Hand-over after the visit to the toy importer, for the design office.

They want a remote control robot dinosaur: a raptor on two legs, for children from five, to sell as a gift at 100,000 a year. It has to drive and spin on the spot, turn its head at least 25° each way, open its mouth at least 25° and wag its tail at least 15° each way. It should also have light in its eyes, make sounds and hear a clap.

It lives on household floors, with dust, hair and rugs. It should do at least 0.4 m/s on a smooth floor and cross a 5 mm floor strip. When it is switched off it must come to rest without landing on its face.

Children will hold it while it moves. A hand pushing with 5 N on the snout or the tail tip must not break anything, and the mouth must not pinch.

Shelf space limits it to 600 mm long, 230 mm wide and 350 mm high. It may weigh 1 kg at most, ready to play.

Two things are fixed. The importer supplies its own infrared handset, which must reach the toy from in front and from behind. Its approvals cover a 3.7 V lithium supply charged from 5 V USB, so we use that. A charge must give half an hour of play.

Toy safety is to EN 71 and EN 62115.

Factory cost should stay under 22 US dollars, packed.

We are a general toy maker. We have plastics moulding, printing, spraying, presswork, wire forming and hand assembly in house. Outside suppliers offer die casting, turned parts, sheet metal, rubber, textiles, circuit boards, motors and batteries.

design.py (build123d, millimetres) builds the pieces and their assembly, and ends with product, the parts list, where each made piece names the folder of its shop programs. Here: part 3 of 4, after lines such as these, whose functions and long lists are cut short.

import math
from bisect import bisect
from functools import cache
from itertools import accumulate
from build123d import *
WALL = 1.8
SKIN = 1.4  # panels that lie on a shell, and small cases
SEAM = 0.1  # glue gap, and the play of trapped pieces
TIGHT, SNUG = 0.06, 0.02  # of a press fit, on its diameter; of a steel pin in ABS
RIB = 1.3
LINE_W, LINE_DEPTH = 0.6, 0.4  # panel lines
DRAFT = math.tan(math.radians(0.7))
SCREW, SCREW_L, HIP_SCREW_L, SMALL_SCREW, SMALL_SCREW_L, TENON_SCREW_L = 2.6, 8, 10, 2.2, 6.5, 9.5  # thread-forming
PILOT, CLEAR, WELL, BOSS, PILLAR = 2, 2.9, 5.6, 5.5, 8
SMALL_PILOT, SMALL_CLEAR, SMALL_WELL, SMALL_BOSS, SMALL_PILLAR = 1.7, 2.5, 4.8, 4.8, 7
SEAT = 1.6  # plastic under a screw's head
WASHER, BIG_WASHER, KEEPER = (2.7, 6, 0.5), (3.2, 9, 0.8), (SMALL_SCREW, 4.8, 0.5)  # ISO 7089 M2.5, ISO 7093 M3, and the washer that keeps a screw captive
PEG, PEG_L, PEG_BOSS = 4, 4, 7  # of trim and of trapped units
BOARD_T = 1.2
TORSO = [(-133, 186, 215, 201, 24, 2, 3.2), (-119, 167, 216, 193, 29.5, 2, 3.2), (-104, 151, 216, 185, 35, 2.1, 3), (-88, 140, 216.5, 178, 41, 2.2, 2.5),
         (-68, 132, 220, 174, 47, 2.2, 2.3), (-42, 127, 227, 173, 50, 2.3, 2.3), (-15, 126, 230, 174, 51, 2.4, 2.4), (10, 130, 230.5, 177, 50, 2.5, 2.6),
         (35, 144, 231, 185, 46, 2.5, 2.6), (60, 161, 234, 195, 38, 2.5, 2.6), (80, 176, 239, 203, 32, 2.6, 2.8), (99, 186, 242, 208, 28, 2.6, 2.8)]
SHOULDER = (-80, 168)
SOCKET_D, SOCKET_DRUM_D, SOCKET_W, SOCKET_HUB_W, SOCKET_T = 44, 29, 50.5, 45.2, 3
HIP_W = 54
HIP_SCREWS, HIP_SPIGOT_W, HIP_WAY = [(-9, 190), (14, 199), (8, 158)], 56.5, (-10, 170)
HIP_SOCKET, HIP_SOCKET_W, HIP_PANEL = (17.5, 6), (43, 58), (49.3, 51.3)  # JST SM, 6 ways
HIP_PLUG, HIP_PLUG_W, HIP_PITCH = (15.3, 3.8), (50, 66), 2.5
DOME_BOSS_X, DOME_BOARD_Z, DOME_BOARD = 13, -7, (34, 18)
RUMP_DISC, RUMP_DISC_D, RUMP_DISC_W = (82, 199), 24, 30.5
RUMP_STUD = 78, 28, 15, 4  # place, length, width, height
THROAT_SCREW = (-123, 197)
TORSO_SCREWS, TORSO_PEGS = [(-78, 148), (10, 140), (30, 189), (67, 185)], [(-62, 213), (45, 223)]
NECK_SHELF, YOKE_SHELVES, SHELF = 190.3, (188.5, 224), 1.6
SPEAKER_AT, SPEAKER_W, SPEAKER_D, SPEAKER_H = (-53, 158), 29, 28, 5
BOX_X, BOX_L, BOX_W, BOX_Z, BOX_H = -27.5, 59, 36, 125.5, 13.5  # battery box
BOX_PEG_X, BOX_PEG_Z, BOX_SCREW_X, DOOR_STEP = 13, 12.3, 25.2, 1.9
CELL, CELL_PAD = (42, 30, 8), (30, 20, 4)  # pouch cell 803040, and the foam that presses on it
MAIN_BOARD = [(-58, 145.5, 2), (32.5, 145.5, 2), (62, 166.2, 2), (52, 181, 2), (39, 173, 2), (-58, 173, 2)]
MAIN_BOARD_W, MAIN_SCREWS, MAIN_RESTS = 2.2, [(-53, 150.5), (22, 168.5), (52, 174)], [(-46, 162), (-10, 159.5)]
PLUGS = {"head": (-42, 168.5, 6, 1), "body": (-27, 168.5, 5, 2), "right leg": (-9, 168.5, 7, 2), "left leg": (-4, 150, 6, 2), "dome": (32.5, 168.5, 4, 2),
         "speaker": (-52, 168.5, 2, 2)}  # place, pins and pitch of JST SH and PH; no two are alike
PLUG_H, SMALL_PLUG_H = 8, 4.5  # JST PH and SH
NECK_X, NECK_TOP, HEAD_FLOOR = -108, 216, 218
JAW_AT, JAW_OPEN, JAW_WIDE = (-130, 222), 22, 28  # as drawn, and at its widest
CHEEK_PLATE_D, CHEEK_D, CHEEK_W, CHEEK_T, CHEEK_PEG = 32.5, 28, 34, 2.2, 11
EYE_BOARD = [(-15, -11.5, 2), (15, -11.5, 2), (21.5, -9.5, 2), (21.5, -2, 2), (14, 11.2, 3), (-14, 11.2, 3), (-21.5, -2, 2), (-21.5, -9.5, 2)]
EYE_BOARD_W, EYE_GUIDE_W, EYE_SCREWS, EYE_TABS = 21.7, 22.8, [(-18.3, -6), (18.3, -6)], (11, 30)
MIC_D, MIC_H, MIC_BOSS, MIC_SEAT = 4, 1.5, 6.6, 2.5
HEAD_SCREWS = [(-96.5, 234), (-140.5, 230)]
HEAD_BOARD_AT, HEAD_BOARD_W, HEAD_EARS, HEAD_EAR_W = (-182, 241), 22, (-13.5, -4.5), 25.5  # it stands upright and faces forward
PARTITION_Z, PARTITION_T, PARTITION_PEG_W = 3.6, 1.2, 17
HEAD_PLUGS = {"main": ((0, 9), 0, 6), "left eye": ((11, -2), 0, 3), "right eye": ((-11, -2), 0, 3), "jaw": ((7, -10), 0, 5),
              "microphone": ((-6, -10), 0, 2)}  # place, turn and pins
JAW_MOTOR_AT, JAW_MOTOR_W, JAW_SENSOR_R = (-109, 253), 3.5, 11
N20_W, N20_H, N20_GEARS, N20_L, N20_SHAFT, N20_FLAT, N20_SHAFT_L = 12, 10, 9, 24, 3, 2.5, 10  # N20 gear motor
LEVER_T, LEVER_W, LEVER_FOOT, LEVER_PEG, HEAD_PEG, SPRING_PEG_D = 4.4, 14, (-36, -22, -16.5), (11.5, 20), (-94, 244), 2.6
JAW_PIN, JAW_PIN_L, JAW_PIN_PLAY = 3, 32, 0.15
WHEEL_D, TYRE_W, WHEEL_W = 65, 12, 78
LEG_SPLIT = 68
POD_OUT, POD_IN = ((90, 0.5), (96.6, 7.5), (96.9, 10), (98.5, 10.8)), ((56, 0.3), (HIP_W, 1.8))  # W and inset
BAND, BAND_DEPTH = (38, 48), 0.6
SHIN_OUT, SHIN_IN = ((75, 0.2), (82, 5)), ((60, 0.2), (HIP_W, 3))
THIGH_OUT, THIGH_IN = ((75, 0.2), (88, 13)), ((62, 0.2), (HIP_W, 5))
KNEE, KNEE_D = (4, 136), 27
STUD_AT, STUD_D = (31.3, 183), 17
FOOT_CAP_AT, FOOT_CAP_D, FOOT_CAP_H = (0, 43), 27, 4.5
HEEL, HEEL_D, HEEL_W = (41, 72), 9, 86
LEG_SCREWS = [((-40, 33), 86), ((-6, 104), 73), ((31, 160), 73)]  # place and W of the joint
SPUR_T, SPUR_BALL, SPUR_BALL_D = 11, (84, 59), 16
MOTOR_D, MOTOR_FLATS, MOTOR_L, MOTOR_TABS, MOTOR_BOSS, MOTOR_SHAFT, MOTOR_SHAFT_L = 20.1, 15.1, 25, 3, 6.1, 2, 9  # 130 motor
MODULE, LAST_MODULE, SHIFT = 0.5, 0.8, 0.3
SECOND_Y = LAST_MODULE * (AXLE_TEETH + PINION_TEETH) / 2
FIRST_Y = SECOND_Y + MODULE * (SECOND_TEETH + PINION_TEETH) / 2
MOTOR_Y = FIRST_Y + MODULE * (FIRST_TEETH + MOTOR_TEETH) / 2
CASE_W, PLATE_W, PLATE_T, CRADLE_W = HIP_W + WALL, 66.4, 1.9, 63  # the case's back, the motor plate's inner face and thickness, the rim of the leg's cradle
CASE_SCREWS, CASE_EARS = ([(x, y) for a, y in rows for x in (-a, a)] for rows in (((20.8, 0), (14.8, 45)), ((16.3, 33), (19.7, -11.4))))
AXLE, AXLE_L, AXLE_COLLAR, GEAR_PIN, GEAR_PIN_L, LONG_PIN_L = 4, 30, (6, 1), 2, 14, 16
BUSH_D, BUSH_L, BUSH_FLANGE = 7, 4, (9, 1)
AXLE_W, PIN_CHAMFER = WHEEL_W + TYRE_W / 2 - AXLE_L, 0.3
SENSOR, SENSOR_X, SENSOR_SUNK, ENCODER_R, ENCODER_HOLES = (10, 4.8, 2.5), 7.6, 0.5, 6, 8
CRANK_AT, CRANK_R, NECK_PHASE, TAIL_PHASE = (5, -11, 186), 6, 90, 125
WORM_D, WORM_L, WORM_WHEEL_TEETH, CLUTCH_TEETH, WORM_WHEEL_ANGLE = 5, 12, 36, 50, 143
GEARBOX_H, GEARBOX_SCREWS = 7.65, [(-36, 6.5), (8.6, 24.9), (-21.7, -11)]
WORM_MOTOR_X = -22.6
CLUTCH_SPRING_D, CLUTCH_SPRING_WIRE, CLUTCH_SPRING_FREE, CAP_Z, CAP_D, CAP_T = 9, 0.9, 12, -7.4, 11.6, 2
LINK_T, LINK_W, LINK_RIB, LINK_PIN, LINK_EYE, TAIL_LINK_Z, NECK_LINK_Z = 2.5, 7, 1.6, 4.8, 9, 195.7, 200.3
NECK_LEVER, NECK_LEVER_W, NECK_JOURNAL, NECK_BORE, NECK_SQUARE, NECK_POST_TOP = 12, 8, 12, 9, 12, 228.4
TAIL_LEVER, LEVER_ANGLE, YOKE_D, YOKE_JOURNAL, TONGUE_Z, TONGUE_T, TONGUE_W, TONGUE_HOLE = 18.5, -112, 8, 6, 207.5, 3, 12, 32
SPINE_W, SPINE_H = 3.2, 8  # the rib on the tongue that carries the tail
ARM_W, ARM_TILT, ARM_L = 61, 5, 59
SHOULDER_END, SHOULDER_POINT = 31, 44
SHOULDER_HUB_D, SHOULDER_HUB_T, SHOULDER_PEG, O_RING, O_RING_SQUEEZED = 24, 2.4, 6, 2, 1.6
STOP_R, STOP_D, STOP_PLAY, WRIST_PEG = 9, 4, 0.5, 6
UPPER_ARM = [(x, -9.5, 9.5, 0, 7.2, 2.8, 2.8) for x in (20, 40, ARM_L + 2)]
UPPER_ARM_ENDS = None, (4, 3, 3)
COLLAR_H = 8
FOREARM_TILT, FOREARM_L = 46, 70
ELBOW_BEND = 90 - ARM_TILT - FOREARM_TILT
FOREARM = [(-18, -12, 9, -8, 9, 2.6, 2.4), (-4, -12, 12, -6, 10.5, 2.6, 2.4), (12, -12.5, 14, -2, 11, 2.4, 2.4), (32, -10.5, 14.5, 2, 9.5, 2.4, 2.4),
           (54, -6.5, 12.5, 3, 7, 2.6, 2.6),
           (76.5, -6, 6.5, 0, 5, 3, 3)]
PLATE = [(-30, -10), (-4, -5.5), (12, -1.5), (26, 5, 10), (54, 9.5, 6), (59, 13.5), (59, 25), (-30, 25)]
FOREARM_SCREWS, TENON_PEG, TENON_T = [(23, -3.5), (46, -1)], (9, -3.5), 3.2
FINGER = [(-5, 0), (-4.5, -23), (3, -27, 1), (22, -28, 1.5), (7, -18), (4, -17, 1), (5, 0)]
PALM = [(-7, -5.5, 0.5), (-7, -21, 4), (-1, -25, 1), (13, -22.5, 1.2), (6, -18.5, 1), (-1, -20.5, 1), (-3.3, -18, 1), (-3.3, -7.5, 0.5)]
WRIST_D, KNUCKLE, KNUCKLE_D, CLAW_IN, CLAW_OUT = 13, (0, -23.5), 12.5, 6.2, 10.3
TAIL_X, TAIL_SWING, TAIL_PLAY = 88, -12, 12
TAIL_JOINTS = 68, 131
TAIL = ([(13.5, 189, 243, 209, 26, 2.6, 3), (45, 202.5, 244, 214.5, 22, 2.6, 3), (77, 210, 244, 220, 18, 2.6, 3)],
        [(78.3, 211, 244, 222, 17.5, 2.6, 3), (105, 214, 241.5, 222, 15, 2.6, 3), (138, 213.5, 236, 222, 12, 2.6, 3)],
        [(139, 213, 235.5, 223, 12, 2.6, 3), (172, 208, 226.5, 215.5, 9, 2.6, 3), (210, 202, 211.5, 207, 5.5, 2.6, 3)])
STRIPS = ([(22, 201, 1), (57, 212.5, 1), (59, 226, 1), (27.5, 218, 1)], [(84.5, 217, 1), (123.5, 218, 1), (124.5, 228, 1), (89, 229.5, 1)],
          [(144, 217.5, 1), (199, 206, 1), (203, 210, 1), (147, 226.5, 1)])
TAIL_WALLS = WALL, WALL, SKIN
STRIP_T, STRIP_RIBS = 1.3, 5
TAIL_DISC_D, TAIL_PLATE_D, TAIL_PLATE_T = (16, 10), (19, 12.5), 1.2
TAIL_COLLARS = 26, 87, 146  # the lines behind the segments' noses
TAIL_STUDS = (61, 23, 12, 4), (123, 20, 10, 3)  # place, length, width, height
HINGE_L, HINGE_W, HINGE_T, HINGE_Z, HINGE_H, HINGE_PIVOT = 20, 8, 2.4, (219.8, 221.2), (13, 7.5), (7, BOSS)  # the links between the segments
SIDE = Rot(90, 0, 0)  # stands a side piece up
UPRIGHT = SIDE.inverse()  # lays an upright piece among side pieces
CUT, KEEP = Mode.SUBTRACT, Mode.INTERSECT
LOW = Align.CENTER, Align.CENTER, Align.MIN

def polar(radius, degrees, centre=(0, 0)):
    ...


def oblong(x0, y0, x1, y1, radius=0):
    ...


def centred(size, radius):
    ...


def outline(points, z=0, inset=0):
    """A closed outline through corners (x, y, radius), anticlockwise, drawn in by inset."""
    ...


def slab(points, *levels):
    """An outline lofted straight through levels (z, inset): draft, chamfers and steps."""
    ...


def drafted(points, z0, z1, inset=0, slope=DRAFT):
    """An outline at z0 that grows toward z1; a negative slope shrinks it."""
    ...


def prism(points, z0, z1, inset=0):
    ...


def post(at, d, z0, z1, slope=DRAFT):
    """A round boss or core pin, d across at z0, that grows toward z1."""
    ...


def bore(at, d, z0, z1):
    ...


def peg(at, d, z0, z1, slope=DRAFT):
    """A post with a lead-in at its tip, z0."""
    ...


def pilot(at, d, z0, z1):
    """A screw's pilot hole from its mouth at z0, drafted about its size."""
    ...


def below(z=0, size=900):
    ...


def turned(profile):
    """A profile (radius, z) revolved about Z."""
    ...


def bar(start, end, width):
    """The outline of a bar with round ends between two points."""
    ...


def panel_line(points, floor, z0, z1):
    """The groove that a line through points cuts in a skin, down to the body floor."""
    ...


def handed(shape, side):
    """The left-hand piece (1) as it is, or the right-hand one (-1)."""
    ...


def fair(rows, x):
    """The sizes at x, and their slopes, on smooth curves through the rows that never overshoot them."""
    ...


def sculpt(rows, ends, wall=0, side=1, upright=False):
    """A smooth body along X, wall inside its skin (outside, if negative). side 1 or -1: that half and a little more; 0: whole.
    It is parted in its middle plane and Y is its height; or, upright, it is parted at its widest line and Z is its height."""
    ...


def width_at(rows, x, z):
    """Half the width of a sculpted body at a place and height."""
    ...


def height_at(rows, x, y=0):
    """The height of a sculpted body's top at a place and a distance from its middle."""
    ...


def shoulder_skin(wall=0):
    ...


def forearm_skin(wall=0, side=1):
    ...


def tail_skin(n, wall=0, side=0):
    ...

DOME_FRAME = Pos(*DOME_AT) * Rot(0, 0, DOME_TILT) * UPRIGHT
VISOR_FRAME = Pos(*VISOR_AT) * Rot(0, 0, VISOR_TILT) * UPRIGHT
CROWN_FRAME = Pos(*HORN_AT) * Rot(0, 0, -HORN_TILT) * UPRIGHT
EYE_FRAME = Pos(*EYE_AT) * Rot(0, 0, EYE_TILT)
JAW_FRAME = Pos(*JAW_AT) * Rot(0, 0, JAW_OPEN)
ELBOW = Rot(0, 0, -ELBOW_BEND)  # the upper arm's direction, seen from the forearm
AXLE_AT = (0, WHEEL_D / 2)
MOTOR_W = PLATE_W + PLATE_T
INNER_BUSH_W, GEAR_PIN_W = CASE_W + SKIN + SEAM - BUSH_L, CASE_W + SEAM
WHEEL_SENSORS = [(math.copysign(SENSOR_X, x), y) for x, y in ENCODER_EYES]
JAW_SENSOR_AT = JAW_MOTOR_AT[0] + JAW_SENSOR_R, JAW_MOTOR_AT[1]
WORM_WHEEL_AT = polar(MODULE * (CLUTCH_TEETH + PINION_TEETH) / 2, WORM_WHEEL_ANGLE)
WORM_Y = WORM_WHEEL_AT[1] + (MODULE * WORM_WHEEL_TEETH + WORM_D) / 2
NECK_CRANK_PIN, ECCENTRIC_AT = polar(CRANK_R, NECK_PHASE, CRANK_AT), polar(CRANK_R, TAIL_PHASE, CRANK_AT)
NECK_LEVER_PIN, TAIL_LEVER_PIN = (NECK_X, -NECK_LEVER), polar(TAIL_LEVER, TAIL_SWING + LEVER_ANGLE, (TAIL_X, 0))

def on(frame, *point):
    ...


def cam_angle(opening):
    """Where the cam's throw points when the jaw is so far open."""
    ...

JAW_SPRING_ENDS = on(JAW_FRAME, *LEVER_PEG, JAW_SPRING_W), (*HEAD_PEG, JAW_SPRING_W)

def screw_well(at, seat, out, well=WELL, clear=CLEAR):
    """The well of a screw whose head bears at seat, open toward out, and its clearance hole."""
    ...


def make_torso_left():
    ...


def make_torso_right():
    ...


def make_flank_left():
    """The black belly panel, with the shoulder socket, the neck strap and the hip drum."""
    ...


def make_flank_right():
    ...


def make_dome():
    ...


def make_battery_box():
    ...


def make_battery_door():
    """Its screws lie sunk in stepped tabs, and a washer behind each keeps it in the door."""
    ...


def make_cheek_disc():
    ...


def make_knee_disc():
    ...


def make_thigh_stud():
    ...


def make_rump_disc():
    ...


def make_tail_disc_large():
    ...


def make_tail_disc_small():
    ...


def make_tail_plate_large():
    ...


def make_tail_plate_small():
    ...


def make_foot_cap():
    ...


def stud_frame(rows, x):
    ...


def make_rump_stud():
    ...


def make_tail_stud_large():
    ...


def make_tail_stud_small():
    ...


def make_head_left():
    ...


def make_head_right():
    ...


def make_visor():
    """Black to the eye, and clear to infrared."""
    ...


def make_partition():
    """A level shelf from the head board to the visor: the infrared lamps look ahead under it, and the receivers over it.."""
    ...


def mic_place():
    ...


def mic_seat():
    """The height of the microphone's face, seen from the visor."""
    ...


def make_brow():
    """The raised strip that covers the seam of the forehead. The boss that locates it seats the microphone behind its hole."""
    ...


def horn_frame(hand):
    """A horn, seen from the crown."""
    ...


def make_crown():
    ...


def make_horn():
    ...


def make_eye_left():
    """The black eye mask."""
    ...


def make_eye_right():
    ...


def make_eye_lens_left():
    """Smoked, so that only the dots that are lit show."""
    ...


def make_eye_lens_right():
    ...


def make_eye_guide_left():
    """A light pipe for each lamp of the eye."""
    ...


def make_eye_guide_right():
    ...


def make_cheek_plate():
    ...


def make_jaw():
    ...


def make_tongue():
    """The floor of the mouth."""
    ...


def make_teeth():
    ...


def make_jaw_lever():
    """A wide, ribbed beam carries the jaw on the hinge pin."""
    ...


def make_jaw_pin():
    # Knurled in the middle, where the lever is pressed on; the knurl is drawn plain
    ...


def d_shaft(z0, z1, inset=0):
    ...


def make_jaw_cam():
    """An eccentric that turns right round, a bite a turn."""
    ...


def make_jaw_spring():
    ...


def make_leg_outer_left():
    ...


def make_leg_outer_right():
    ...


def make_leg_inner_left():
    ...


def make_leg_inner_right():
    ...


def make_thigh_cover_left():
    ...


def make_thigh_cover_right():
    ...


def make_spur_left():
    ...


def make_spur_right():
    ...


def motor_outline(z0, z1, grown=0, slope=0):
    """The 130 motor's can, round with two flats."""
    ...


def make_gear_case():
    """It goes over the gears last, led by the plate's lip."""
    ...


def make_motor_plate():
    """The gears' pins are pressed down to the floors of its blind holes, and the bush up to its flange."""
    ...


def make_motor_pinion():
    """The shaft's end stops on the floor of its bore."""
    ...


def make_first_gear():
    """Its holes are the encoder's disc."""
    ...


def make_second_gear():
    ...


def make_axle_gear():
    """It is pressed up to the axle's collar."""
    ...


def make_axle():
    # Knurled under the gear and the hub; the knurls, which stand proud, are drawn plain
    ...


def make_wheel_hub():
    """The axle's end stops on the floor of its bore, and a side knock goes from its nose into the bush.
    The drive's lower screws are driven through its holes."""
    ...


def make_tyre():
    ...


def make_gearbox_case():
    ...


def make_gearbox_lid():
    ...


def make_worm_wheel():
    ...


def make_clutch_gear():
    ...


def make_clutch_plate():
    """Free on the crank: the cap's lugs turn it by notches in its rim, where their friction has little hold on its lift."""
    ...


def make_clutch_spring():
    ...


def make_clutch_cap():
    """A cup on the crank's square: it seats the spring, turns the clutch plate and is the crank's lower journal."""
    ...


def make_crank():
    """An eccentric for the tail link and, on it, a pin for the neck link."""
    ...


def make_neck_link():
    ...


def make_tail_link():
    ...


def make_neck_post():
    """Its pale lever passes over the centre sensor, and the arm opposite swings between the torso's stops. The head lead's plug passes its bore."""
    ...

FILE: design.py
def make_tail_yoke():
    pin, top, level = polar(TAIL_LEVER, LEVER_ANGLE), TONGUE_Z + TONGUE_T, TAIL_LINK_Z + LINK_T + 0.2
    low, high = YOKE_SHELVES[0] + SHELF + 0.15, YOKE_SHELVES[1] - 0.15
    with BuildPart() as yoke:
        add([prism(bar((0, 0), (TONGUE_HOLE, 0), TONGUE_W), TONGUE_Z, top), prism(bar((0, 0), pin, LINK_EYE), TONGUE_Z, top)])
        add([post((0, 0), YOKE_D, low, TONGUE_Z), post((0, 0), YOKE_D, high, top), bore((0, 0), YOKE_JOURNAL, low - 2.6, high + 2.6)])
        add([drafted(bar((0, 0), pin, LINK_EYE), TONGUE_Z, level, slope=-DRAFT), bore(pin, LINK_PIN, TAIL_LINK_Z - 0.25, level)])
        add(drafted(oblong(YOKE_D / 2 - 1, -SPINE_W / 2, TONGUE_HOLE - 4, SPINE_W / 2), top, top + SPINE_H, slope=-DRAFT))
        add(drafted(oblong(YOKE_D / 2 + 0.3, -2.5, TAIL_LEVER - 2.6, 2.5, 1), level + 2, top + 1).rotate(Axis.Z, LEVER_ANGLE), mode=CUT)
        add([post((0, 0), 3, TONGUE_Z + 0.5, low - 3), post((0, 0), 3, top - 0.5, high + 3), pilot(pin, SMALL_PILOT, TAIL_LINK_Z - 0.25, top + 1),
             bore((TONGUE_HOLE, 0), SMALL_CLEAR, TONGUE_Z - 1, top + 1)], mode=CUT)
    return yoke.part


# ================================================================ tail
def seam_frame(n):
    """The plane in which a segment's halves meet."""
    first, last = TAIL[n][0], TAIL[n][-1]
    return Plane((first[0], 0, first[3]), x_dir=(last[0] - first[0], 0, last[3] - first[3]), z_dir=(first[3] - last[3], 0, last[0] - first[0])).location


def tail_posts(n):
    """Place of each of a segment's screws, the heights at which the lower pillar ends, the upper boss ends and its shoulder lies, and that boss's size.
    The front screw clamps the link to the segment; the rear one closes a pivot on which the next link is free."""
    if n == 0:
        front = TONGUE_HOLE, TONGUE_Z, TONGUE_Z + TONGUE_T, TONGUE_Z + TONGUE_T + 3, SMALL_BOSS
    else:
        front = TAIL_JOINTS[n - 1] + HINGE_L, HINGE_Z[n - 1], HINGE_Z[n - 1] + SEAM, HINGE_Z[n - 1] + HINGE_H[n - 1], HINGE_PIVOT[n - 1]
    rear = [(x, z - SEAM / 2, z - SEAM / 2, z + high + SEAM, d) for x, z, high, d in zip(TAIL_JOINTS, HINGE_Z, HINGE_H, HINGE_PIVOT)]
    return [front, *rear[n:n + 1]]


def tail_disc_frame(n, hand):
    (_, _, level, half, _, _), slopes = fair(TAIL[n], TAIL_JOINTS[n])
    return Plane((TAIL_JOINTS[n], -hand * (half + SEAM), level), x_dir=(0, 0, 1), z_dir=(-slopes[3], -hand, 0)).location


def tail_slots(n):
    """The slot that holds the link in a segment's nose, the wedge in which the next link swings, and the discs' holes."""
    nose = TAIL[n][0][0]
    z, thick, wide, high = (TONGUE_Z, TONGUE_T, TONGUE_W, TONGUE_T + SPINE_H) if n == 0 else (HINGE_Z[n - 1], HINGE_T, HINGE_W, HINGE_H[n - 1])
    slots = [prism(oblong(nose - 1, -wide / 2 - SEAM, nose + 5, wide / 2 + SEAM), z - 0.2, z + thick + 0.2),
             drafted(oblong(nose - 1, -SPINE_W / 2 - SEAM, nose + 5, SPINE_W / 2 + SEAM), z + high + 0.2, z + 1)]
    if n < len(TAIL_JOINTS):
        x, z, end = TAIL_JOINTS[n], HINGE_Z[n], TAIL[n][-1][0] - TAIL_JOINTS[n] + 1
        side = lambda ahead, wide: ahead * math.tan(math.radians(TAIL_PLAY)) + wide / 2 / math.cos(math.radians(TAIL_PLAY))
        wedge = lambda wide: [(x + ahead, way * side(ahead, wide)) for ahead, way in ((4.4, -1), (end, -1), (end, 1), (4.4, 1))]
        slots += [prism(wedge(HINGE_W), z - 0.3, z + HINGE_T + 0.3), drafted(wedge(SPINE_W + 0.4), z + HINGE_H[n] + 0.3, z + 1)]
        slots += [tail_disc_frame(n, hand) * bore((0, 0), PEG + SEAM, -3.2, 0.5) for hand in (1, -1)]
    return slots


def tail_half(n, side):
    inside = tail_skin(n, SKIN / 2, side)
    with BuildPart() as half:
        add(tail_skin(n, 0, side))
        add(seam_frame(n) * below(), mode=CUT if side > 0 else KEEP)
        add([tail_skin(n, TAIL_WALLS[n], side), *tail_slots(n)], mode=CUT)
        if side > 0:
            x = TAIL_COLLARS[n]
            add(panel_line([(x, -30), (x, 30)], tail_skin(n, LINE_DEPTH, side), fair(TAIL[n], x)[0][2] + 3, 260), mode=CUT)
        for x, low, high, shoulder, boss in tail_posts(n):
            if side > 0:
                add([post((x, 0), BOSS if x == TONGUE_HOLE else PILLAR, shoulder, 250) & inside, peg((x, 0), boss, high, shoulder)])
                if boss > BOSS:  # a rib across the shell takes the side load of the tail
                    add(drafted(oblong(x - RIB / 2, -30, x + RIB / 2, 30), shoulder, 250, 0.1) & inside)
                add(pilot((x, 0), SMALL_PILOT, high, min(high + 18, height_at(TAIL[n], x) - 3)), mode=CUT)
            else:
                add([post((x, 0), boss + 2.2, low - 2, 180) & inside, bore((x, 0), boss + 2.2, low - 2, low)])
                add(screw_well((x, 0), low - SEAT, 180, SMALL_WELL, SMALL_CLEAR), mode=CUT)
        if side > 0 and n < len(TAIL_STUDS):
            x = TAIL_STUDS[n][0]
            add(bore((x, 0), PEG + SEAM, height_at(TAIL[n], x) - 3, 250), mode=CUT)
    return half.part


def make_tail_root_top():
    return tail_half(0, 1)


def make_tail_root_bottom():
    return tail_half(0, -1)


def make_tail_middle_top():
    return tail_half(1, 1)


def make_tail_middle_bottom():
    return tail_half(1, -1)


def make_tail_tip_top():
    return tail_half(2, 1)


def make_tail_tip_bottom():
    return tail_half(2, -1)


def tail_hinge(n):
    """Joins a segment to the one before it: two tall knuckles and a spine between them carry the tail's overhang.."""
    high, pivot = HINGE_H[n], HINGE_PIVOT[n]
    with BuildPart() as hinge:
        with BuildSketch():
            Rectangle(HINGE_L, HINGE_W, align=(Align.MIN, Align.CENTER))
        extrude(amount=HINGE_T)
        add([post((x, 0), pivot + 4, 0, high, -DRAFT) for x in (0, HINGE_L)])
        add(drafted(oblong(0, -SPINE_W / 2, HINGE_L, SPINE_W / 2), HINGE_T, high, slope=-DRAFT))
        add([post((x, 0), pivot + play, 0, high) for x, play in ((0, 2 * SEAM), (HINGE_L, SEAM))], mode=CUT)
    return hinge.part


def make_tail_hinge():
    return tail_hinge(0)


def make_tip_hinge():
    return tail_hinge(1)

@cache
def strip_blank(n):
    """A ribbed strip that covers the seam of a segment."""
    (x0, z0, _), (x1, z1, _), (x2, z2, _), (x3, z3, _) = STRIPS[n]
    with BuildPart() as grooves:
        for k in range(1, STRIP_RIBS * 2):
            t = k / STRIP_RIBS / 2
            low, high = Vector(x0 + (x1 - x0) * t, z0 + (z1 - z0) * t), Vector(x3 + (x2 - x3) * t, z3 + (z2 - z3) * t)
            add(prism(bar(tuple(low + (high - low) * 0.3)[:2], tuple(low + (high - low) * 0.8)[:2], 1.1), 1, 35))
        add(UPRIGHT * tail_skin(n, 0.3 - STRIP_T - SEAM), mode=CUT)
    with BuildPart() as strip:
        add(UPRIGHT * tail_skin(n, -STRIP_T - SEAM))
        add(drafted(STRIPS[n], 32, 1, 0.2), mode=KEEP)
        add([UPRIGHT * tail_skin(n, -SEAM), grooves.part], mode=CUT)
    return strip.part


def make_root_strip_left():
    return handed(strip_blank(0), 1)


def make_root_strip_right():
    return handed(strip_blank(0), -1)


def make_middle_strip_left():
    return handed(strip_blank(1), 1)


def make_middle_strip_right():
    return handed(strip_blank(1), -1)


def make_tip_strip_left():
    return handed(strip_blank(2), 1)


def make_tip_strip_right():
    return handed(strip_blank(2), -1)


# ================================================================ arms
def shoulder_end(point):
    """What lies beyond the shoulder cover's lower edge, which runs down to a point."""
    return drafted([(SHOULDER_END, -20), (60, -20), (60, 20), (SHOULDER_END, 20), (SHOULDER_END, 8.5), (point, 0), (SHOULDER_END, -8.5)], -2, 15)


def make_shoulder_outer():
    with BuildPart() as cover:
        add(shoulder_skin())
        add([below(), shoulder_skin(WALL), shoulder_end(SHOULDER_POINT)], mode=CUT)
    return cover.part


def make_shoulder_inner():
    """Carries the peg on which the arm is posed, and the two stop pins."""
    face, end = ARM_W - SOCKET_W, ARM_W - SOCKET_HUB_W + O_RING_SQUEEZED
    with BuildPart() as cover:
        add([shoulder_skin(), post((0, 0), SHOULDER_HUB_D, face, 1)])
        add([below(), shoulder_skin(WALL), post((0, 0), SHOULDER_HUB_D - 2 * WALL, face - SHOULDER_HUB_T, 0), shoulder_end(SHOULDER_END + 0.5)], mode=CUT)
        add([post((0, 0), SHOULDER_PEG, end, face), *(bore((x, 0), STOP_D, face, face + SOCKET_T - 0.1) for x in (-STOP_R, STOP_R))])
        add(pilot((0, 0), PILOT, end, face - SHOULDER_HUB_T - 1), mode=CUT)
    return cover.part


def upper_arm_core():
    return Solid.make_loft([Rot(0, 90, 0) * outline(oblong(-5.4, -7.7, 5.4, 7.7, 5), x, inset) for x, inset in ((UPPER_ARM[0][0] - 1, 0), (ARM_L - 2, 0.6))],
                           ruled=True)


def forearm_frame():
    """The forearm, seen from the upper arm."""
    return Pos(ARM_L, 0) * Rot(0, 0, -ELBOW_BEND) * Rot(180, 0, 0)


def make_upper_arm():
    screw, pin = (on(forearm_frame(), *at)[:2] for at in (FOREARM_SCREWS[0], TENON_PEG))
    with BuildPart() as arm:
        add(sculpt(UPPER_ARM, UPPER_ARM_ENDS, 0, 0))
        add([prism(bar(*ends, wide), -TENON_T / 2, TENON_T / 2) for ends, wide in ((((ARM_L - 3, -1), pin), 9), ((pin, screw), 8))])  # tenon
        add([upper_arm_core(), bore(screw, SMALL_CLEAR, -5, 5), bore(pin, PEG - 1 + SEAM, -5, 5)], mode=CUT)
        seam = oblong(SHOULDER_END, -LINE_W / 2, ARM_L - 5, LINE_W / 2)
        add([drafted(seam, way * (UPPER_ARM[0][4] - LINE_DEPTH), way * 9, slope=0.15) for way in (1, -1)], mode=CUT)
    return arm.part


def above_elbow():
    return ELBOW * drafted(oblong(-40, -40, 0, 40), -3, 20, 3 * DRAFT)


def make_elbow_collar():
    """Drawn with Z up the arm, from the forearm's top."""
    own = (ELBOW * Rot(0, -90, 0)).inverse()
    _, _, high, _, wide, *full = UPPER_ARM[0]
    lid = ((own * forearm_skin(0, 0)) & below()).faces().sort_by(Axis.Z)[-1]
    arm = own * ELBOW * Pos(-ARM_L, 0) * sculpt([(ARM_L + x, -(high + grown), high + grown, 0, wide + grown, *full) for x in (-15, 0, 5)
                                                 for grown in [(x + COLLAR_H) * 1.5 * DRAFT]], (None, None), -0.03, 0)
    with BuildPart() as collar:
        add(Solid.extrude(lid, (0, 0, 1.2)))
        add(slab(oblong(-8.6, -10.9, 8.6, 10.9, 7), (1.2, -0.5), (COLLAR_H, 0)))
        add(arm, mode=CUT)
        add(Pos(0, 0, COLLAR_H - 1.5) * Rot(8, 0, 0) * Box(40, 40, 10, align=LOW, mode=Mode.PRIVATE), mode=CUT)
    return collar.part


@cache
def forearm_blank(inner):
    with BuildPart() as room:
        add(forearm_skin(SKIN))
        add([post(at, SMALL_PILLAR if inner else SMALL_BOSS, TENON_T / 2 if k == 0 else -0.5, 20) for k, at in enumerate(FOREARM_SCREWS)], mode=CUT)
        add(post(TENON_PEG, BOSS, TENON_T / 2, 20), mode=CUT)
    with BuildPart() as half:
        add([forearm_skin(), post((FOREARM_L, 0), WRIST_PEG - 0.1, CLAW_OUT - SKIN - SEAM, 1)])
        add([below(), room.part, above_elbow(), post((FOREARM_L, 0), WRIST_PEG / 2, CLAW_OUT - 2 * SKIN - SEAM, 1)], mode=CUT)
        if inner:
            add([tool for at in FOREARM_SCREWS for tool in screw_well(at, forearm_seat(at), 20, SMALL_WELL,
                                                                      SMALL_CLEAR)] + [bore(TENON_PEG, PEG - 1 + SEAM, 0, 8)], mode=CUT)
        else:
            add(post(TENON_PEG, PEG - 1.1, -TENON_T / 2 - 1.5, TENON_T / 2))
            add([pilot(at, SMALL_PILOT, 0, width_at(FOREARM, *at) - 1.1) for at in FOREARM_SCREWS], mode=CUT)
    return half.part


def forearm_seat(at):
    return SEAT + (TENON_T / 2 - 0.4 if at == FOREARM_SCREWS[0] else 0)


def make_forearm_inner_left():
    return handed(forearm_blank(True), 1)


def make_forearm_inner_right():
    return handed(forearm_blank(True), -1)


def make_forearm_outer_left():
    return handed(forearm_blank(False), -1)


def make_forearm_outer_right():
    return handed(forearm_blank(False), 1)


def make_forearm_plate():
    with BuildPart() as plate:
        add(SIDE * forearm_skin(-SKIN - SEAM, 0))
        add(SIDE * prism(PLATE, -20, 20), mode=KEEP)
        add([SIDE * forearm_skin(-SEAM, 0), SIDE * ELBOW * prism(oblong(-40, -40, 0, 40), -20, 20)], mode=CUT)
    return plate.part


@cache
def claw_blank():
    knob = lambda at, d, top: Pos(*at) * turned([(0, CLAW_IN), (d / 2, CLAW_IN), (d / 2 - 0.1, top - 1.3), (d / 2 - 1.3, top), (0, top)])
    with BuildPart() as claw:
        add([slab(FINGER, (CLAW_IN, 0), (CLAW_OUT - 1.4, 0.1), (CLAW_OUT - 0.5, 0.9)), knob((0, 0), WRIST_D, CLAW_OUT),
             knob(KNUCKLE, KNUCKLE_D, CLAW_OUT + 0.3)])
        add([drafted(PALM, CLAW_IN, 0, slope=-DRAFT), drafted(PALM, CLAW_IN, CLAW_IN + 1.5, slope=-0.15)])
        add(bore((0, 0), WRIST_PEG + SEAM, CLAW_IN, CLAW_OUT - SKIN), mode=CUT)
    return claw.part


def make_claw_left():
    return handed(claw_blank(), 1)


def make_claw_right():
    return handed(claw_blank(), -1)


# ================================================================ circuit boards
def board(edge, holes, hole):
    with BuildPart() as card:
        add(prism(edge, 0, BOARD_T))
        with Locations(*((*at, BOARD_T) for at in holes)):
            Hole(hole / 2)
    return card.part


def from_behind(points):
    """The main board's parts face the robot's right, so it is drawn as seen from there."""
    return [(-p[0], *p[1:]) for p in reversed(points)]


def head_board_edge():
    (low, high), w, ear = HEAD_EARS, HEAD_BOARD_W, HEAD_EAR_W
    half = [(w - 0.5, low - 2.5, 0.8), (w, low, 0.5), (ear, low, 1), (ear, high, 1), (w, high, 0.5), (w, 7, 2), (13, 16, 2)]
    return half + from_behind(half)


BOARDS = {"main": (from_behind(MAIN_BOARD), from_behind(MAIN_SCREWS), CLEAR),
          "head": (head_board_edge(), [(y, PARTITION_Z) for y in (-PARTITION_PEG_W, PARTITION_PEG_W)], SMALL_CLEAR),
          "eye": (EYE_BOARD, EYE_SCREWS, SMALL_CLEAR), "dome": (centred(DOME_BOARD, 3), [(-DOME_BOSS_X, 0), (DOME_BOSS_X, 0)], SMALL_CLEAR)}


def make_main_board():
    return board(*BOARDS["main"])


def make_head_board():
    return board(*BOARDS["head"])


def make_eye_board():
    return board(*BOARDS["eye"])


def make_dome_board():
    return board(*BOARDS["dome"])


# ================================================================ bought parts
def make_screw(d, length):
    """Pan-head thread-forming screw."""
    head, high = 1.9 * d, 0.83 * d
    with BuildPart() as screw:
        add(turned([(0, -length), (0.1 * d, -length), (d / 2, 0.8 * d - length), (d / 2, 0), (head / 2, 0), (head / 2, 0.58 * high), (head / 3, high),
                    (0, high)]))
        add([prism(centred(size, 0), high / 2, high) for size in ((d, d / 5), (d / 5, d))], mode=CUT)
    return screw.part


def make_pin(d, length):
    """ISO 2338 dowel pin."""
    with BuildPart() as pin:
        Cylinder(d / 2, length, align=LOW)
        chamfer(pin.edges().filter_by(GeomType.CIRCLE), d / 10)
    return pin.part


def make_ring(inner, outer, high):
    """A washer."""
    with BuildPart() as ring:
        Cylinder(outer / 2, high, align=LOW)
        Hole(inner / 2)
    return ring.part


def make_bush():
    """It stands on its flange."""
    with BuildPart() as bush:
        Cylinder(BUSH_D / 2, BUSH_L, align=LOW)
        Cylinder(BUSH_FLANGE[0] / 2, BUSH_FLANGE[1], align=LOW)
        Hole(AXLE / 2)
    return bush.part


def hip_barbs(grown=0):
    """The latch of a hip's plug, on both its narrow sides"""
    x, w = HIP_PLUG[0] / 2, HIP_SOCKET_W[1] - 2
    return [Rot(0, 0, turn) * SIDE * prism([(x - 0.5, w - 2), (x, w - 2), (x + 0.4, w), (x - 0.5, w)], -1 - grown, 1 + grown, -grown) for turn in (0, 180)]


def make_hip_socket():
    """The panel housing of a JST SM pair: its flange lies between torso and flank. Z is W."""
    with BuildPart() as housing:
        add([prism(centred(HIP_SOCKET, 0), *HIP_SOCKET_W), prism(centred(HIP_SOCKET, 0), HIP_PANEL[1], HIP_W - SKIN - SEAM, -1.2)])
        add([prism(centred(HIP_PLUG, 0), HIP_PLUG_W[0], HIP_SOCKET_W[1], -0.03), *hip_barbs(0.03)], mode=CUT)
    return housing.part


def make_hip_plug():
    with BuildPart() as housing:
        add([prism(centred(HIP_PLUG, 0), *HIP_PLUG_W), prism(centred(HIP_SOCKET, 0), HIP_SOCKET_W[1], HIP_PLUG_W[1]), *hip_barbs()])
    return housing.part


def make_microphone():
    with BuildPart() as capsule:
        Cylinder(MIC_D / 2, MIC_H, align=LOW)
    return capsule.part


def make_o_ring():
    with BuildPart() as ring:
        Torus((SHOULDER_PEG + O_RING) / 2, O_RING / 2)
    return ring.part


def make_motor():
    with BuildPart() as motor:
        add([motor_outline(5 - MOTOR_L, 0), motor_outline(-MOTOR_L, 5 - MOTOR_L, -0.5), bore((0, 0), MOTOR_BOSS, -MOTOR_L - MOTOR_TABS / 2, 1.6)])
        add([prism(oblong(x - 0.2, -1, x + 0.2, 1), -MOTOR_L - MOTOR_TABS, -MOTOR_L) for x in (-MOTOR_D / 3, MOTOR_D / 3)])
        add(bore((0, 0), MOTOR_SHAFT + 0.04, -MOTOR_L + 0.95, 2), mode=CUT)
    return motor.part


def make_motor_shaft():
    with BuildPart() as shaft:
        add(bore((0, 0), MOTOR_SHAFT, -MOTOR_L + 1, MOTOR_SHAFT_L))
        chamfer(shaft.edges().sort_by(Axis.Z)[-1], 0.2)
    return shaft.part


def make_worm():
    """Single-start right-hand worm of module 0.5; a groove crosses +X at z = 0."""
    lead, r = math.pi * MODULE, WORM_D / 2
    wide = lambda radius: lead / 4 + 0.02 + (radius - r) * math.tan(math.radians(20))
    section = Face(Wire.make_polygon([(radius, 0, way * wide(radius))
                                      for radius, way in ((r - 1.25 * MODULE, -1), (r + 1.1 * MODULE, -1), (r + 1.1 * MODULE, 1), (r - 1.25 * MODULE, 1))]))
    groove = Solid.sweep(section, Wire([Edge.make_helix(lead, lead, r)]), is_frenet=True)
    start = WORM_MOTOR_X + 1.8 - WORM_WHEEL_AT[0]
    with BuildPart() as worm:
        add(Rot(0, 0, 45) * bore((0, 0), WORM_D + 2 * MODULE, start, start + WORM_L))
        for k in range(-4, 3):
            add(Pos(0, 0, k * lead) * groove, mode=CUT)
        add(bore((0, 0), MOTOR_SHAFT - TIGHT, -20, 20), mode=CUT)
    return worm.part


def make_gear_motor():
    with BuildPart() as motor:
        add([prism(centred((N20_W, N20_H), 0.4), -N20_GEARS, 0), bore((0, 0), N20_W, -N20_L, -N20_GEARS) & prism(centred((N20_W + 1, N20_H), 0), -N20_L, 0)])
        add([bore((0, 0), 4, 0, 0.8), bore((0, 0), 5, -N20_L - 1, -N20_L), *(prism(oblong(x - 0.2, -0.9, x + 0.2, 0.9), -N20_L - 3, -N20_L) for x in (-4, 4))])
        add(bore((0, 0), N20_SHAFT + 0.06, -4.55, 1), mode=CUT)
    return motor.part


def make_gear_motor_shaft():
    with BuildPart() as shaft:
        add([bore((0, 0), N20_SHAFT, -4.5, 1), d_shaft(1, N20_SHAFT_L)])
    return shaft.part


def make_cell():
    with BuildPart() as cell:
        Box(*CELL, align=LOW)
        fillet(cell.edges().filter_by(Axis.X), 1.5)
    return cell.part


def make_cell_pad():
    with BuildPart() as pad:
        Box(*CELL_PAD, align=LOW)
    return pad.part


def make_speaker():
    r = SPEAKER_D / 2
    with BuildPart() as speaker:
        add(turned([(0, -1.5), (r - 2, -0.6), (r - 2, 0), (r, 0), (r, -1.6), (r - 3, -2.6), (6.75, -2.6), (6.75, -SPEAKER_H), (0, -SPEAKER_H)]))
    return speaker.part


def make_sensor():
    with BuildPart() as sensor:
        Box(*SENSOR, align=LOW)
    return sensor.part


# ================================================================ where each copy lies
HANDS = {1: "left", -1: "right"}
OVER = Rot(180, 0, 0)


def outward(at, w, hand):
    """On the robot's left (1) or right (-1), at a place and W, with Z pointing outward."""
    return SIDE * Pos(*at, hand * w) * Rot(0, 90 - 90 * hand, 0)


def inward(at, w, hand):
    return outward(at, -w, -hand)


def heading(start, end):
    return Rot(0, 0, math.degrees(math.atan2(end[1] - start[1], end[0] - start[0])))


def between(start, end, offset):
    way = (Vector(end) - Vector(start)).normalized()
    return Plane(Vector(start) + way * offset, z_dir=way).location


BOX_PLACE, GEARBOX_PLACE = Pos(BOX_X, 0, BOX_Z), Pos(*CRANK_AT)
WORM_MOTOR_PLACE = GEARBOX_PLACE * Plane((WORM_MOTOR_X, WORM_Y, 0), x_dir=(0, 1, 0), z_dir=(1, 0, 0)).location
WORM_PLACE = GEARBOX_PLACE * Plane((WORM_WHEEL_AT[0], WORM_Y, 0), x_dir=(0, -1, 0), z_dir=(1, 0, 0)).location
DOME_PLACE, VISOR_PLACE, CROWN_PLACE, EYE_PLACE = (SIDE * frame for frame in (DOME_FRAME, VISOR_FRAME, CROWN_FRAME, EYE_FRAME))
DOME_BOARD_PLACE = DOME_PLACE * Pos(0, 0, DOME_BOARD_Z - BOARD_T)
HEAD_BOARD_PLACE = Plane((HEAD_BOARD_AT[0] + BOARD_T, 0, HEAD_BOARD_AT[1]), x_dir=(0, -1, 0), z_dir=(-1, 0, 0)).location
MIC_PLACE = VISOR_PLACE * Pos(*mic_place(), mic_seat() - MIC_H)
JAW_PLACE = SIDE * JAW_FRAME * UPRIGHT
JAW_MOTOR_PLACE = inward(JAW_MOTOR_AT, JAW_MOTOR_W, 1)
CAM_PLACE = JAW_MOTOR_PLACE * Rot(0, 0, 180 - cam_angle(JAW_OPEN))
TAIL_PLACE = Pos(TAIL_X, 0, 0) * Rot(0, 0, TAIL_SWING)
DRIVES = {hand: outward(AXLE_AT, 0, hand) for hand in HANDS}
WHEEL_MOTORS = {hand: drive * Pos(0, MOTOR_Y, MOTOR_W) * Rot(0, 180, 0) for hand, drive in DRIVES.items()}
EYE_BOARDS = {hand: EYE_PLACE * Rot(0, 90 - 90 * hand, 0) * Pos(0, 0, EYE_BOARD_W - BOARD_T) for hand in HANDS}
ARMS = {hand: SIDE * Pos(*SHOULDER, hand * ARM_W) * Rot(0, 0, -90 - ARM_TILT) for hand in HANDS}
FOREARMS = {hand: arm * forearm_frame() for hand, arm in ARMS.items()}
WRISTS = {hand: Pos(on(forearm, FOREARM_L, 0, 0)) * SIDE for hand, forearm in FOREARMS.items()}
SPURS = [SIDE * Pos(0, 0, hand * (LEG_SPLIT + SPUR_T / 2 + SEAM)) for hand in HANDS]
CENTRE_SENSOR = Pos(NECK_X, -NECK_LEVER - 1, NECK_SHELF + SHELF + 2 * SEAM)
JAW_SENSOR = outward(JAW_SENSOR_AT, JAW_MOTOR_W, 1) * Rot(0, 0, 90)
SENSORS = [*(drive * Pos(*at, MOTOR_W - SENSOR_SUNK) for at in WHEEL_SENSORS for drive in DRIVES.values()), CENTRE_SENSOR, JAW_SENSOR]
LINK_ENDS = [Pos(*NECK_CRANK_PIN, NECK_LINK_Z + LINK_T + 0.25), Pos(*NECK_LEVER_PIN, NECK_LINK_Z + LINK_T + 0.25),
             Pos(*TAIL_LEVER_PIN, TAIL_LINK_Z - 0.25) * OVER]
PEG_END = SOCKET_HUB_W - O_RING_SQUEEZED

SCREWS = {"torso": [outward(at, SEAT, -1) for at in [THROAT_SCREW, *TORSO_SCREWS]],
          "main board": [inward(at, MAIN_BOARD_W, 1) for at in MAIN_SCREWS],
          "gearbox": [GEARBOX_PLACE * Pos(*at, SEAT) for at in GEARBOX_SCREWS],
          "head": [outward(at, SEAT, -1) for at in HEAD_SCREWS]}
SMALL_SCREWS = {"dome": [DOME_BOARD_PLACE * Pos(x, 0) * OVER for x in (-DOME_BOSS_X, DOME_BOSS_X)],
                "door": [BOX_PLACE * Pos(x, 0, DOOR_STEP) * OVER for x in (-BOX_SCREW_X, BOX_SCREW_X)],
                "clutch": [GEARBOX_PLACE * Pos(0, 0, CAP_Z - CAP_T) * OVER],
                **{name: [end * Pos(0, 0, WASHER[2])] for name, end in zip(("crank pin", "neck lever", "yoke"), LINK_ENDS)},
                **{f"tail {n} {end}": [TAIL_PLACE * Pos(x, 0, low - SEAT) * OVER] for n in range(len(TAIL))
                   for end, (x, low, *_) in zip(("front", "rear"), tail_posts(n))}}
for hand, side in HANDS.items():
    SCREWS |= {f"{side} drive": [DRIVES[hand] * Pos(*at, MOTOR_W) for at in CASE_EARS],
               f"{side} leg": [inward(at, w - SEAT, hand) for at, w in [(HEEL, LEG_SPLIT), *LEG_SCREWS]],
               f"{side} knee": [outward(KNEE, LEG_SPLIT + 2 + SEAT, hand)],
               f"{side} shoulder": [inward(SHOULDER, PEG_END - BIG_WASHER[2], hand)]}
    SMALL_SCREWS |= {f"{side} case": [DRIVES[hand] * Pos(*at, MOTOR_W) for at in CASE_SCREWS],
                     f"{side} eye": [EYE_BOARDS[hand] * Pos(*at) * OVER for at in EYE_SCREWS],
                     f"{side} forearm": [FOREARMS[hand] * Pos(*at, hand * forearm_seat(at)) * Rot(90 - 90 * hand, 0, 0) for at in FOREARM_SCREWS]}
TENON_SCREWS = {use: SMALL_SCREWS.pop(use) for use in ("tail 0 front", "clutch")} | {f"{side} forearm": [SMALL_SCREWS[f"{side} forearm"].pop(0)]
                                                                                     for side in HANDS.values()}
LONG_SCREWS = {f"{side} hip": [outward(at, HIP_SPIGOT_W + SEAM + SEAT, hand) for at in HIP_SCREWS] for hand, side in HANDS.items()}


def screws(*uses):
    """The names of the screws that have these uses."""
    return [f"{name}-{k + 1}" for name, table in (("Screw", SCREWS), ("Small screw", SMALL_SCREWS), ("Long screw", LONG_SCREWS), ("Tenon screw", TENON_SCREWS))
            for k, use in enumerate(use for use, places in table.items() for _ in places) if use in uses]


def pointing(frame, *way):
    return tuple(round(v, 4) for v in Vector(on(frame, *way)) - frame.position)


def put(copies, way, travel=60):
    return {"put": [copies] if isinstance(copies, str) else copies, "from": way, "travel": travel}


def group(name, first, *steps):
    return {"group": name, "steps": [{"put": [first] if isinstance(first, str) else first}, *steps]}


def hinge(name, parent, at, axis, **more):
    return {"name": name, "type": "hinge", "on": parent, "moves": name, "at": at, "axis": axis, **more}


def wires(d, colours, body, *points):
    """Wires side by side through points. A name among the points passes them on to that body, and a list gives each wire its own point."""
    spots = []
    for point in points:
        if isinstance(point, str):
            body = point
        else:
            spots.append((body, point, sum(map(Vector, point), Vector()) / len(point) if isinstance(point, list) else Vector(point)))
    ways = [(b[2] - a[2]).normalized() for a, b in zip(spots, spots[1:])]
    across, laid = Vector(1, 0.1, 0.1), [{"d": d, "finish": f"{colour} plastic", "through": []} for colour in colours.split()]
    for (body, point, at), before, after in zip(spots, ways[:1] + ways, ways + ways[-1:]):
        way = (before + after).normalized()
        across = (across - way * across.dot(way)).normalized()
        for k, wire in enumerate(laid):
            wire["through"].append([body, point[k] if isinstance(point, list) else tuple(at + across * d * (k - (len(laid) - 1) / 2)), tuple(way)])
    return laid


def tabs(motor, x, z):
    return [on(motor, way * x, 0, z) for way in (1, -1)]


def plug(name, first=0, last=None):
    """Where wires leave their contacts in a plug on the main board, and points straight ahead of those."""
    x, z, pins, pitch = PLUGS[name]
    top = (PLUG_H if pitch > 1 else SMALL_PLUG_H) - MAIN_BOARD_W
    return [[(x + pitch * ((pins - 1) / 2 - k), top + ahead, z) for k in range(pins)[first:last]] for ahead in (0, 2)]


def hip_contacts(hand, pins, *levels):
    """The same for contacts of a hip's connector, at levels of W."""
    return [[(HIP_WAY[0] + HIP_PITCH * (2.5 - k), -hand * w, HIP_WAY[1]) for k in pins] for w in levels]


def small_plug(board, at, turn, pins):
    """The same for a plug under one of the small boards."""
    return [[on(board, *polar(k - (pins - 1) / 2, turn, at), -SMALL_PLUG_H - ahead) for k in range(pins)] for ahead in (0, 1)]


def head_plug(name, first=0, last=None):
    return [row[first:last] for row in small_plug(HEAD_BOARD_PLACE, *HEAD_PLUGS[name])[::-1]]


if __name__ == "__main__":
    screw, long_screw, small_screw = make_screw(SCREW, SCREW_L), make_screw(SCREW, HIP_SCREW_L), make_screw(SMALL_SCREW, SMALL_SCREW_L)
    gear_pin, bush = make_pin(GEAR_PIN, GEAR_PIN_L), make_bush()
    horn, upper_arm, collar, plate = make_horn(), make_upper_arm(), make_elbow_collar(), make_forearm_plate()
    shoulder_outer, shoulder_inner = make_shoulder_outer(), make_shoulder_inner()
    motors, drives = [*WHEEL_MOTORS.values(), WORM_MOTOR_PLACE], DRIVES.values()
    assembly = Compound(children=[
        SIDE * make_torso_left(),  # Torso left-1
        SIDE * make_torso_right(),  # Torso right-1
        SIDE * make_flank_left(),  # Flank left-1
        SIDE * make_flank_right(),  # Flank right-1
        DOME_PLACE * make_dome(),  # Dome-1
        DOME_BOARD_PLACE * make_dome_board(),  # Dome board-1
        BOX_PLACE * make_battery_box(),  # Battery box-1
        BOX_PLACE * make_battery_door(),  # Battery door-1
        *[BOX_PLACE * Pos(x, 0, DOOR_STEP + SKIN) * make_ring(*KEEPER) for x in (-BOX_SCREW_X, BOX_SCREW_X)],  # Keeper
        BOX_PLACE * Pos(0, 0, BOX_H - SKIN - CELL[2]) * make_cell(),  # Cell-1
        BOX_PLACE * Pos(0, 0, SKIN) * make_cell_pad(),  # Cell pad-1
        inward((0, 0), MAIN_BOARD_W + BOARD_T, 1) * make_main_board(),  # Main board-1
        outward(SPEAKER_AT, SPEAKER_W, -1) * make_speaker(),  # Speaker-1
        *[outward(HIP_WAY, 0, hand) * make_hip_socket() for hand in HANDS],  # Hip socket
        *[outward(HIP_WAY, 0, hand) * make_hip_plug() for hand in HANDS],  # Hip plug
        *[outward(RUMP_DISC, RUMP_DISC_W, hand) * make_rump_disc() for hand in HANDS],  # Rump disc
        stud_frame(TORSO, RUMP_STUD[0]) * make_rump_stud(),  # Rump stud-1
        GEARBOX_PLACE * make_gearbox_case(),  # Gearbox case-1
        GEARBOX_PLACE * make_gearbox_lid(),  # Gearbox lid-1
        WORM_PLACE * make_worm(),  # Worm-1
        GEARBOX_PLACE * Pos(*WORM_WHEEL_AT) * make_worm_wheel(),  # Worm wheel-1
        GEARBOX_PLACE * Pos(*WORM_WHEEL_AT, -LONG_PIN_L / 2) * make_pin(GEAR_PIN, LONG_PIN_L),  # Long pin-1
        GEARBOX_PLACE * make_clutch_gear(),  # Clutch gear-1
        GEARBOX_PLACE * make_clutch_plate(),  # Clutch plate-1
        GEARBOX_PLACE * Pos(0, 0, CAP_Z) * make_clutch_spring(),  # Clutch spring-1
        GEARBOX_PLACE * make_clutch_cap(),  # Clutch cap-1
        GEARBOX_PLACE * make_crank(),  # Crank-1
        Pos(*NECK_CRANK_PIN, NECK_LINK_Z) * heading(NECK_CRANK_PIN, NECK_LEVER_PIN) * make_neck_link(),  # Neck link-1
        Pos(*ECCENTRIC_AT, TAIL_LINK_Z) * heading(ECCENTRIC_AT, TAIL_LEVER_PIN) * make_tail_link(),  # Tail link-1
        Pos(NECK_X, 0, 0) * make_neck_post(),  # Neck post-1
        SIDE * make_head_left(),  # Head left-1
        SIDE * make_head_right(),  # Head right-1
        VISOR_PLACE * make_visor(),  # Visor-1
        VISOR_PLACE * make_brow(),  # Brow-1
        MIC_PLACE * make_microphone(),  # Microphone-1
        Pos(0, 0, HEAD_BOARD_AT[1] + PARTITION_Z + PARTITION_T / 2) * make_partition(),  # Partition-1
        HEAD_BOARD_PLACE * make_head_board(),  # Head board-1
        CROWN_PLACE * make_crown(),  # Crown-1
        *[CROWN_PLACE * horn_frame(-hand) * horn for hand in HANDS],  # Horn
        EYE_PLACE * make_eye_left(),  # Eye left-1
        EYE_PLACE * make_eye_right(),  # Eye right-1
        EYE_PLACE * make_eye_lens_left(),  # Eye lens left-1
        EYE_PLACE * make_eye_lens_right(),  # Eye lens right-1
        EYE_PLACE * make_eye_guide_left(),  # Eye guide left-1
        EYE_PLACE * make_eye_guide_right(),  # Eye guide right-1
        *[place * make_eye_board() for place in EYE_BOARDS.values()],  # Eye board
        *[outward(JAW_AT, CHEEK_W, hand) * make_cheek_plate() for hand in HANDS],  # Cheek plate
        *[outward(JAW_AT, CHEEK_W + CHEEK_T, hand) * make_cheek_disc() for hand in HANDS],  # Cheek disc
        JAW_MOTOR_PLACE * make_gear_motor(),  # Jaw motor-1
        CAM_PLACE * make_gear_motor_shaft(),  # Jaw motor shaft-1
        CAM_PLACE * Pos(0, 0, JAW_MOTOR_W) * make_jaw_cam(),  # Jaw cam-1
        SIDE * JAW_FRAME * make_jaw_lever(),  # Jaw lever-1

        outward(JAW_AT, -JAW_PIN_L / 2, 1) * make_jaw_pin(),  # Jaw pin-1
        SIDE * between(*JAW_SPRING_ENDS, SPRING_PEG_D / 2) * make_jaw_spring(),  # Jaw spring-1
        JAW_PLACE * make_jaw(),  # Jaw-1
        JAW_PLACE * make_tongue(),  # Tongue-1
        JAW_PLACE * make_teeth(),  # Teeth-1
        SIDE * make_leg_inner_left(),  # Leg inner left-1
        SIDE * make_leg_inner_right(),  # Leg inner right-1
        SIDE * make_leg_outer_left(),  # Leg outer left-1
        SIDE * make_leg_outer_right(),  # Leg outer right-1
        SIDE * make_thigh_cover_left(),  # Thigh cover left-1
        SIDE * make_thigh_cover_right(),  # Thigh cover right-1
        *[outward(KNEE, THIGH_OUT[-1][0], hand) * make_knee_disc() for hand in HANDS],  # Knee disc
        *[outward(STUD_AT, SHIN_OUT[-1][0], hand) * make_thigh_stud() for hand in HANDS],  # Thigh stud
        *[outward(FOOT_CAP_AT, POD_OUT[-1][0] - BAND_DEPTH, hand) * make_foot_cap() for hand in HANDS],  # Foot cap
        *[place * make_spur_left() for place in SPURS],  # Spur left
        *[place * make_spur_right() for place in SPURS],  # Spur right
        *[place * make_gear_case() for place in drives],  # Gear case
        *[place * make_motor_plate() for place in drives],  # Motor plate
        *[place * make_motor() for place in motors],  # Motor
        *[place * make_motor_shaft() for place in motors],  # Motor shaft
        *[place * Pos(0, MOTOR_Y) * make_motor_pinion() for place in drives],  # Motor pinion
        *[place * Pos(0, FIRST_Y) * make_first_gear() for place in drives],  # First gear
        *[place * Pos(0, SECOND_Y) * make_second_gear() for place in drives],  # Second gear
        *[place * make_axle_gear() for place in drives],  # Axle gear
        *[place * Pos(0, 0, AXLE_W) * make_axle() for place in drives],  # Axle
        *[place * Pos(0, 0, WHEEL_W) * make_wheel_hub() for place in drives],  # Wheel hub
        *[place * Pos(0, 0, WHEEL_W) * make_tyre() for place in drives],  # Tyre
        *[place * seat * bush for seat in (Pos(0, 0, INNER_BUSH_W), Pos(0, 0, PLATE_W + BUSH_L) * OVER) for place in drives],  # Bush
        *[place * Pos(0, y, GEAR_PIN_W) * gear_pin for y in (SECOND_Y, FIRST_Y) for place in drives],  # Gear pin
        *[place * make_sensor() for place in SENSORS],  # Sensor
        *[place * Rot(90 - 90 * hand, 0, 0) * shoulder_outer for hand, place in ARMS.items()],  # Shoulder outer
        *[place * Rot(90 + 90 * hand, 0, 0) * shoulder_inner for hand, place in ARMS.items()],  # Shoulder inner
        *[place * upper_arm for place in ARMS.values()],  # Upper arm
        *[place * ELBOW * Rot(0, -90, 0) * collar for place in FOREARMS.values()],  # Elbow collar
        FOREARMS[1] * make_forearm_inner_left(),  # Forearm inner left-1
        FOREARMS[-1] * make_forearm_inner_right(),  # Forearm inner right-1
        FOREARMS[1] * make_forearm_outer_left(),  # Forearm outer left-1
        FOREARMS[-1] * make_forearm_outer_right(),  # Forearm outer right-1
        *[place * UPRIGHT * plate for place in FOREARMS.values()],  # Forearm plate
        *[place * make_claw_left() for place in WRISTS.values()],  # Claw left
        *[place * make_claw_right() for place in WRISTS.values()],  # Claw right
        *[inward(SHOULDER, PEG_END + O_RING_SQUEEZED / 2, hand) * make_o_ring() for hand in HANDS],  # Friction ring
        *[inward(SHOULDER, PEG_END, hand) * make_ring(*BIG_WASHER) for hand in HANDS],  # Shoulder washer
        TAIL_PLACE * make_tail_yoke(),  # Tail yoke-1
        TAIL_PLACE * make_tail_root_top(),  # Tail root top-1
        TAIL_PLACE * make_tail_root_bottom(),  # Tail root bottom-1
        TAIL_PLACE * make_tail_middle_top(),  # Tail middle top-1
        TAIL_PLACE * make_tail_middle_bottom(),  # Tail middle bottom-1
        TAIL_PLACE * make_tail_tip_top(),  # Tail tip top-1
        TAIL_PLACE * make_tail_tip_bottom(),  # Tail tip bottom-1
        TAIL_PLACE * Pos(TAIL_JOINTS[0], 0, HINGE_Z[0]) * make_tail_hinge(),  # Tail hinge-1
        TAIL_PLACE * Pos(TAIL_JOINTS[1], 0, HINGE_Z[1]) * make_tip_hinge(),  # Tip hinge-1
        TAIL_PLACE * SIDE * make_root_strip_left(),  # Root strip left-1
        TAIL_PLACE * SIDE * make_root_strip_right(),  # Root strip right-1
        TAIL_PLACE * SIDE * make_middle_strip_left(),  # Middle strip left-1
        TAIL_PLACE * SIDE * make_middle_strip_right(),  # Middle strip right-1
        TAIL_PLACE * SIDE * make_tip_strip_left(),  # Tip strip left-1
        TAIL_PLACE * SIDE * make_tip_strip_right(),  # Tip strip right-1
        *[TAIL_PLACE * tail_disc_frame(0, hand) * make_tail_plate_large() for hand in HANDS],  # Tail plate large
        *[TAIL_PLACE * tail_disc_frame(0, hand) * Pos(0, 0, TAIL_PLATE_T) * make_tail_disc_large() for hand in HANDS],  # Tail disc large
        *[TAIL_PLACE * tail_disc_frame(1, hand) * make_tail_plate_small() for hand in HANDS],  # Tail plate small
        *[TAIL_PLACE * tail_disc_frame(1, hand) * Pos(0, 0, TAIL_PLATE_T) * make_tail_disc_small() for hand in HANDS],  # Tail disc small
        TAIL_PLACE * stud_frame(TAIL[0], TAIL_STUDS[0][0]) * make_tail_stud_large(),  # Tail stud large-1
        TAIL_PLACE * stud_frame(TAIL[1], TAIL_STUDS[1][0]) * make_tail_stud_small(),  # Tail stud small-1
        *[place * make_ring(*WASHER) for place in LINK_ENDS],  # Washer
        *[place * screw for places in SCREWS.values() for place in places],  # Screw
        *[place * long_screw for places in LONG_SCREWS.values() for place in places],  # Long screw
        *[place * small_screw for places in SMALL_SCREWS.values() for place in places],  # Small screw
        *[place * make_screw(SMALL_SCREW, TENON_SCREW_L) for places in TENON_SCREWS.values() for place in places],  # Tenon screw
    ])

    pair = lambda *names: [f"{name} {side}" for name in names for side in HANDS.values()]
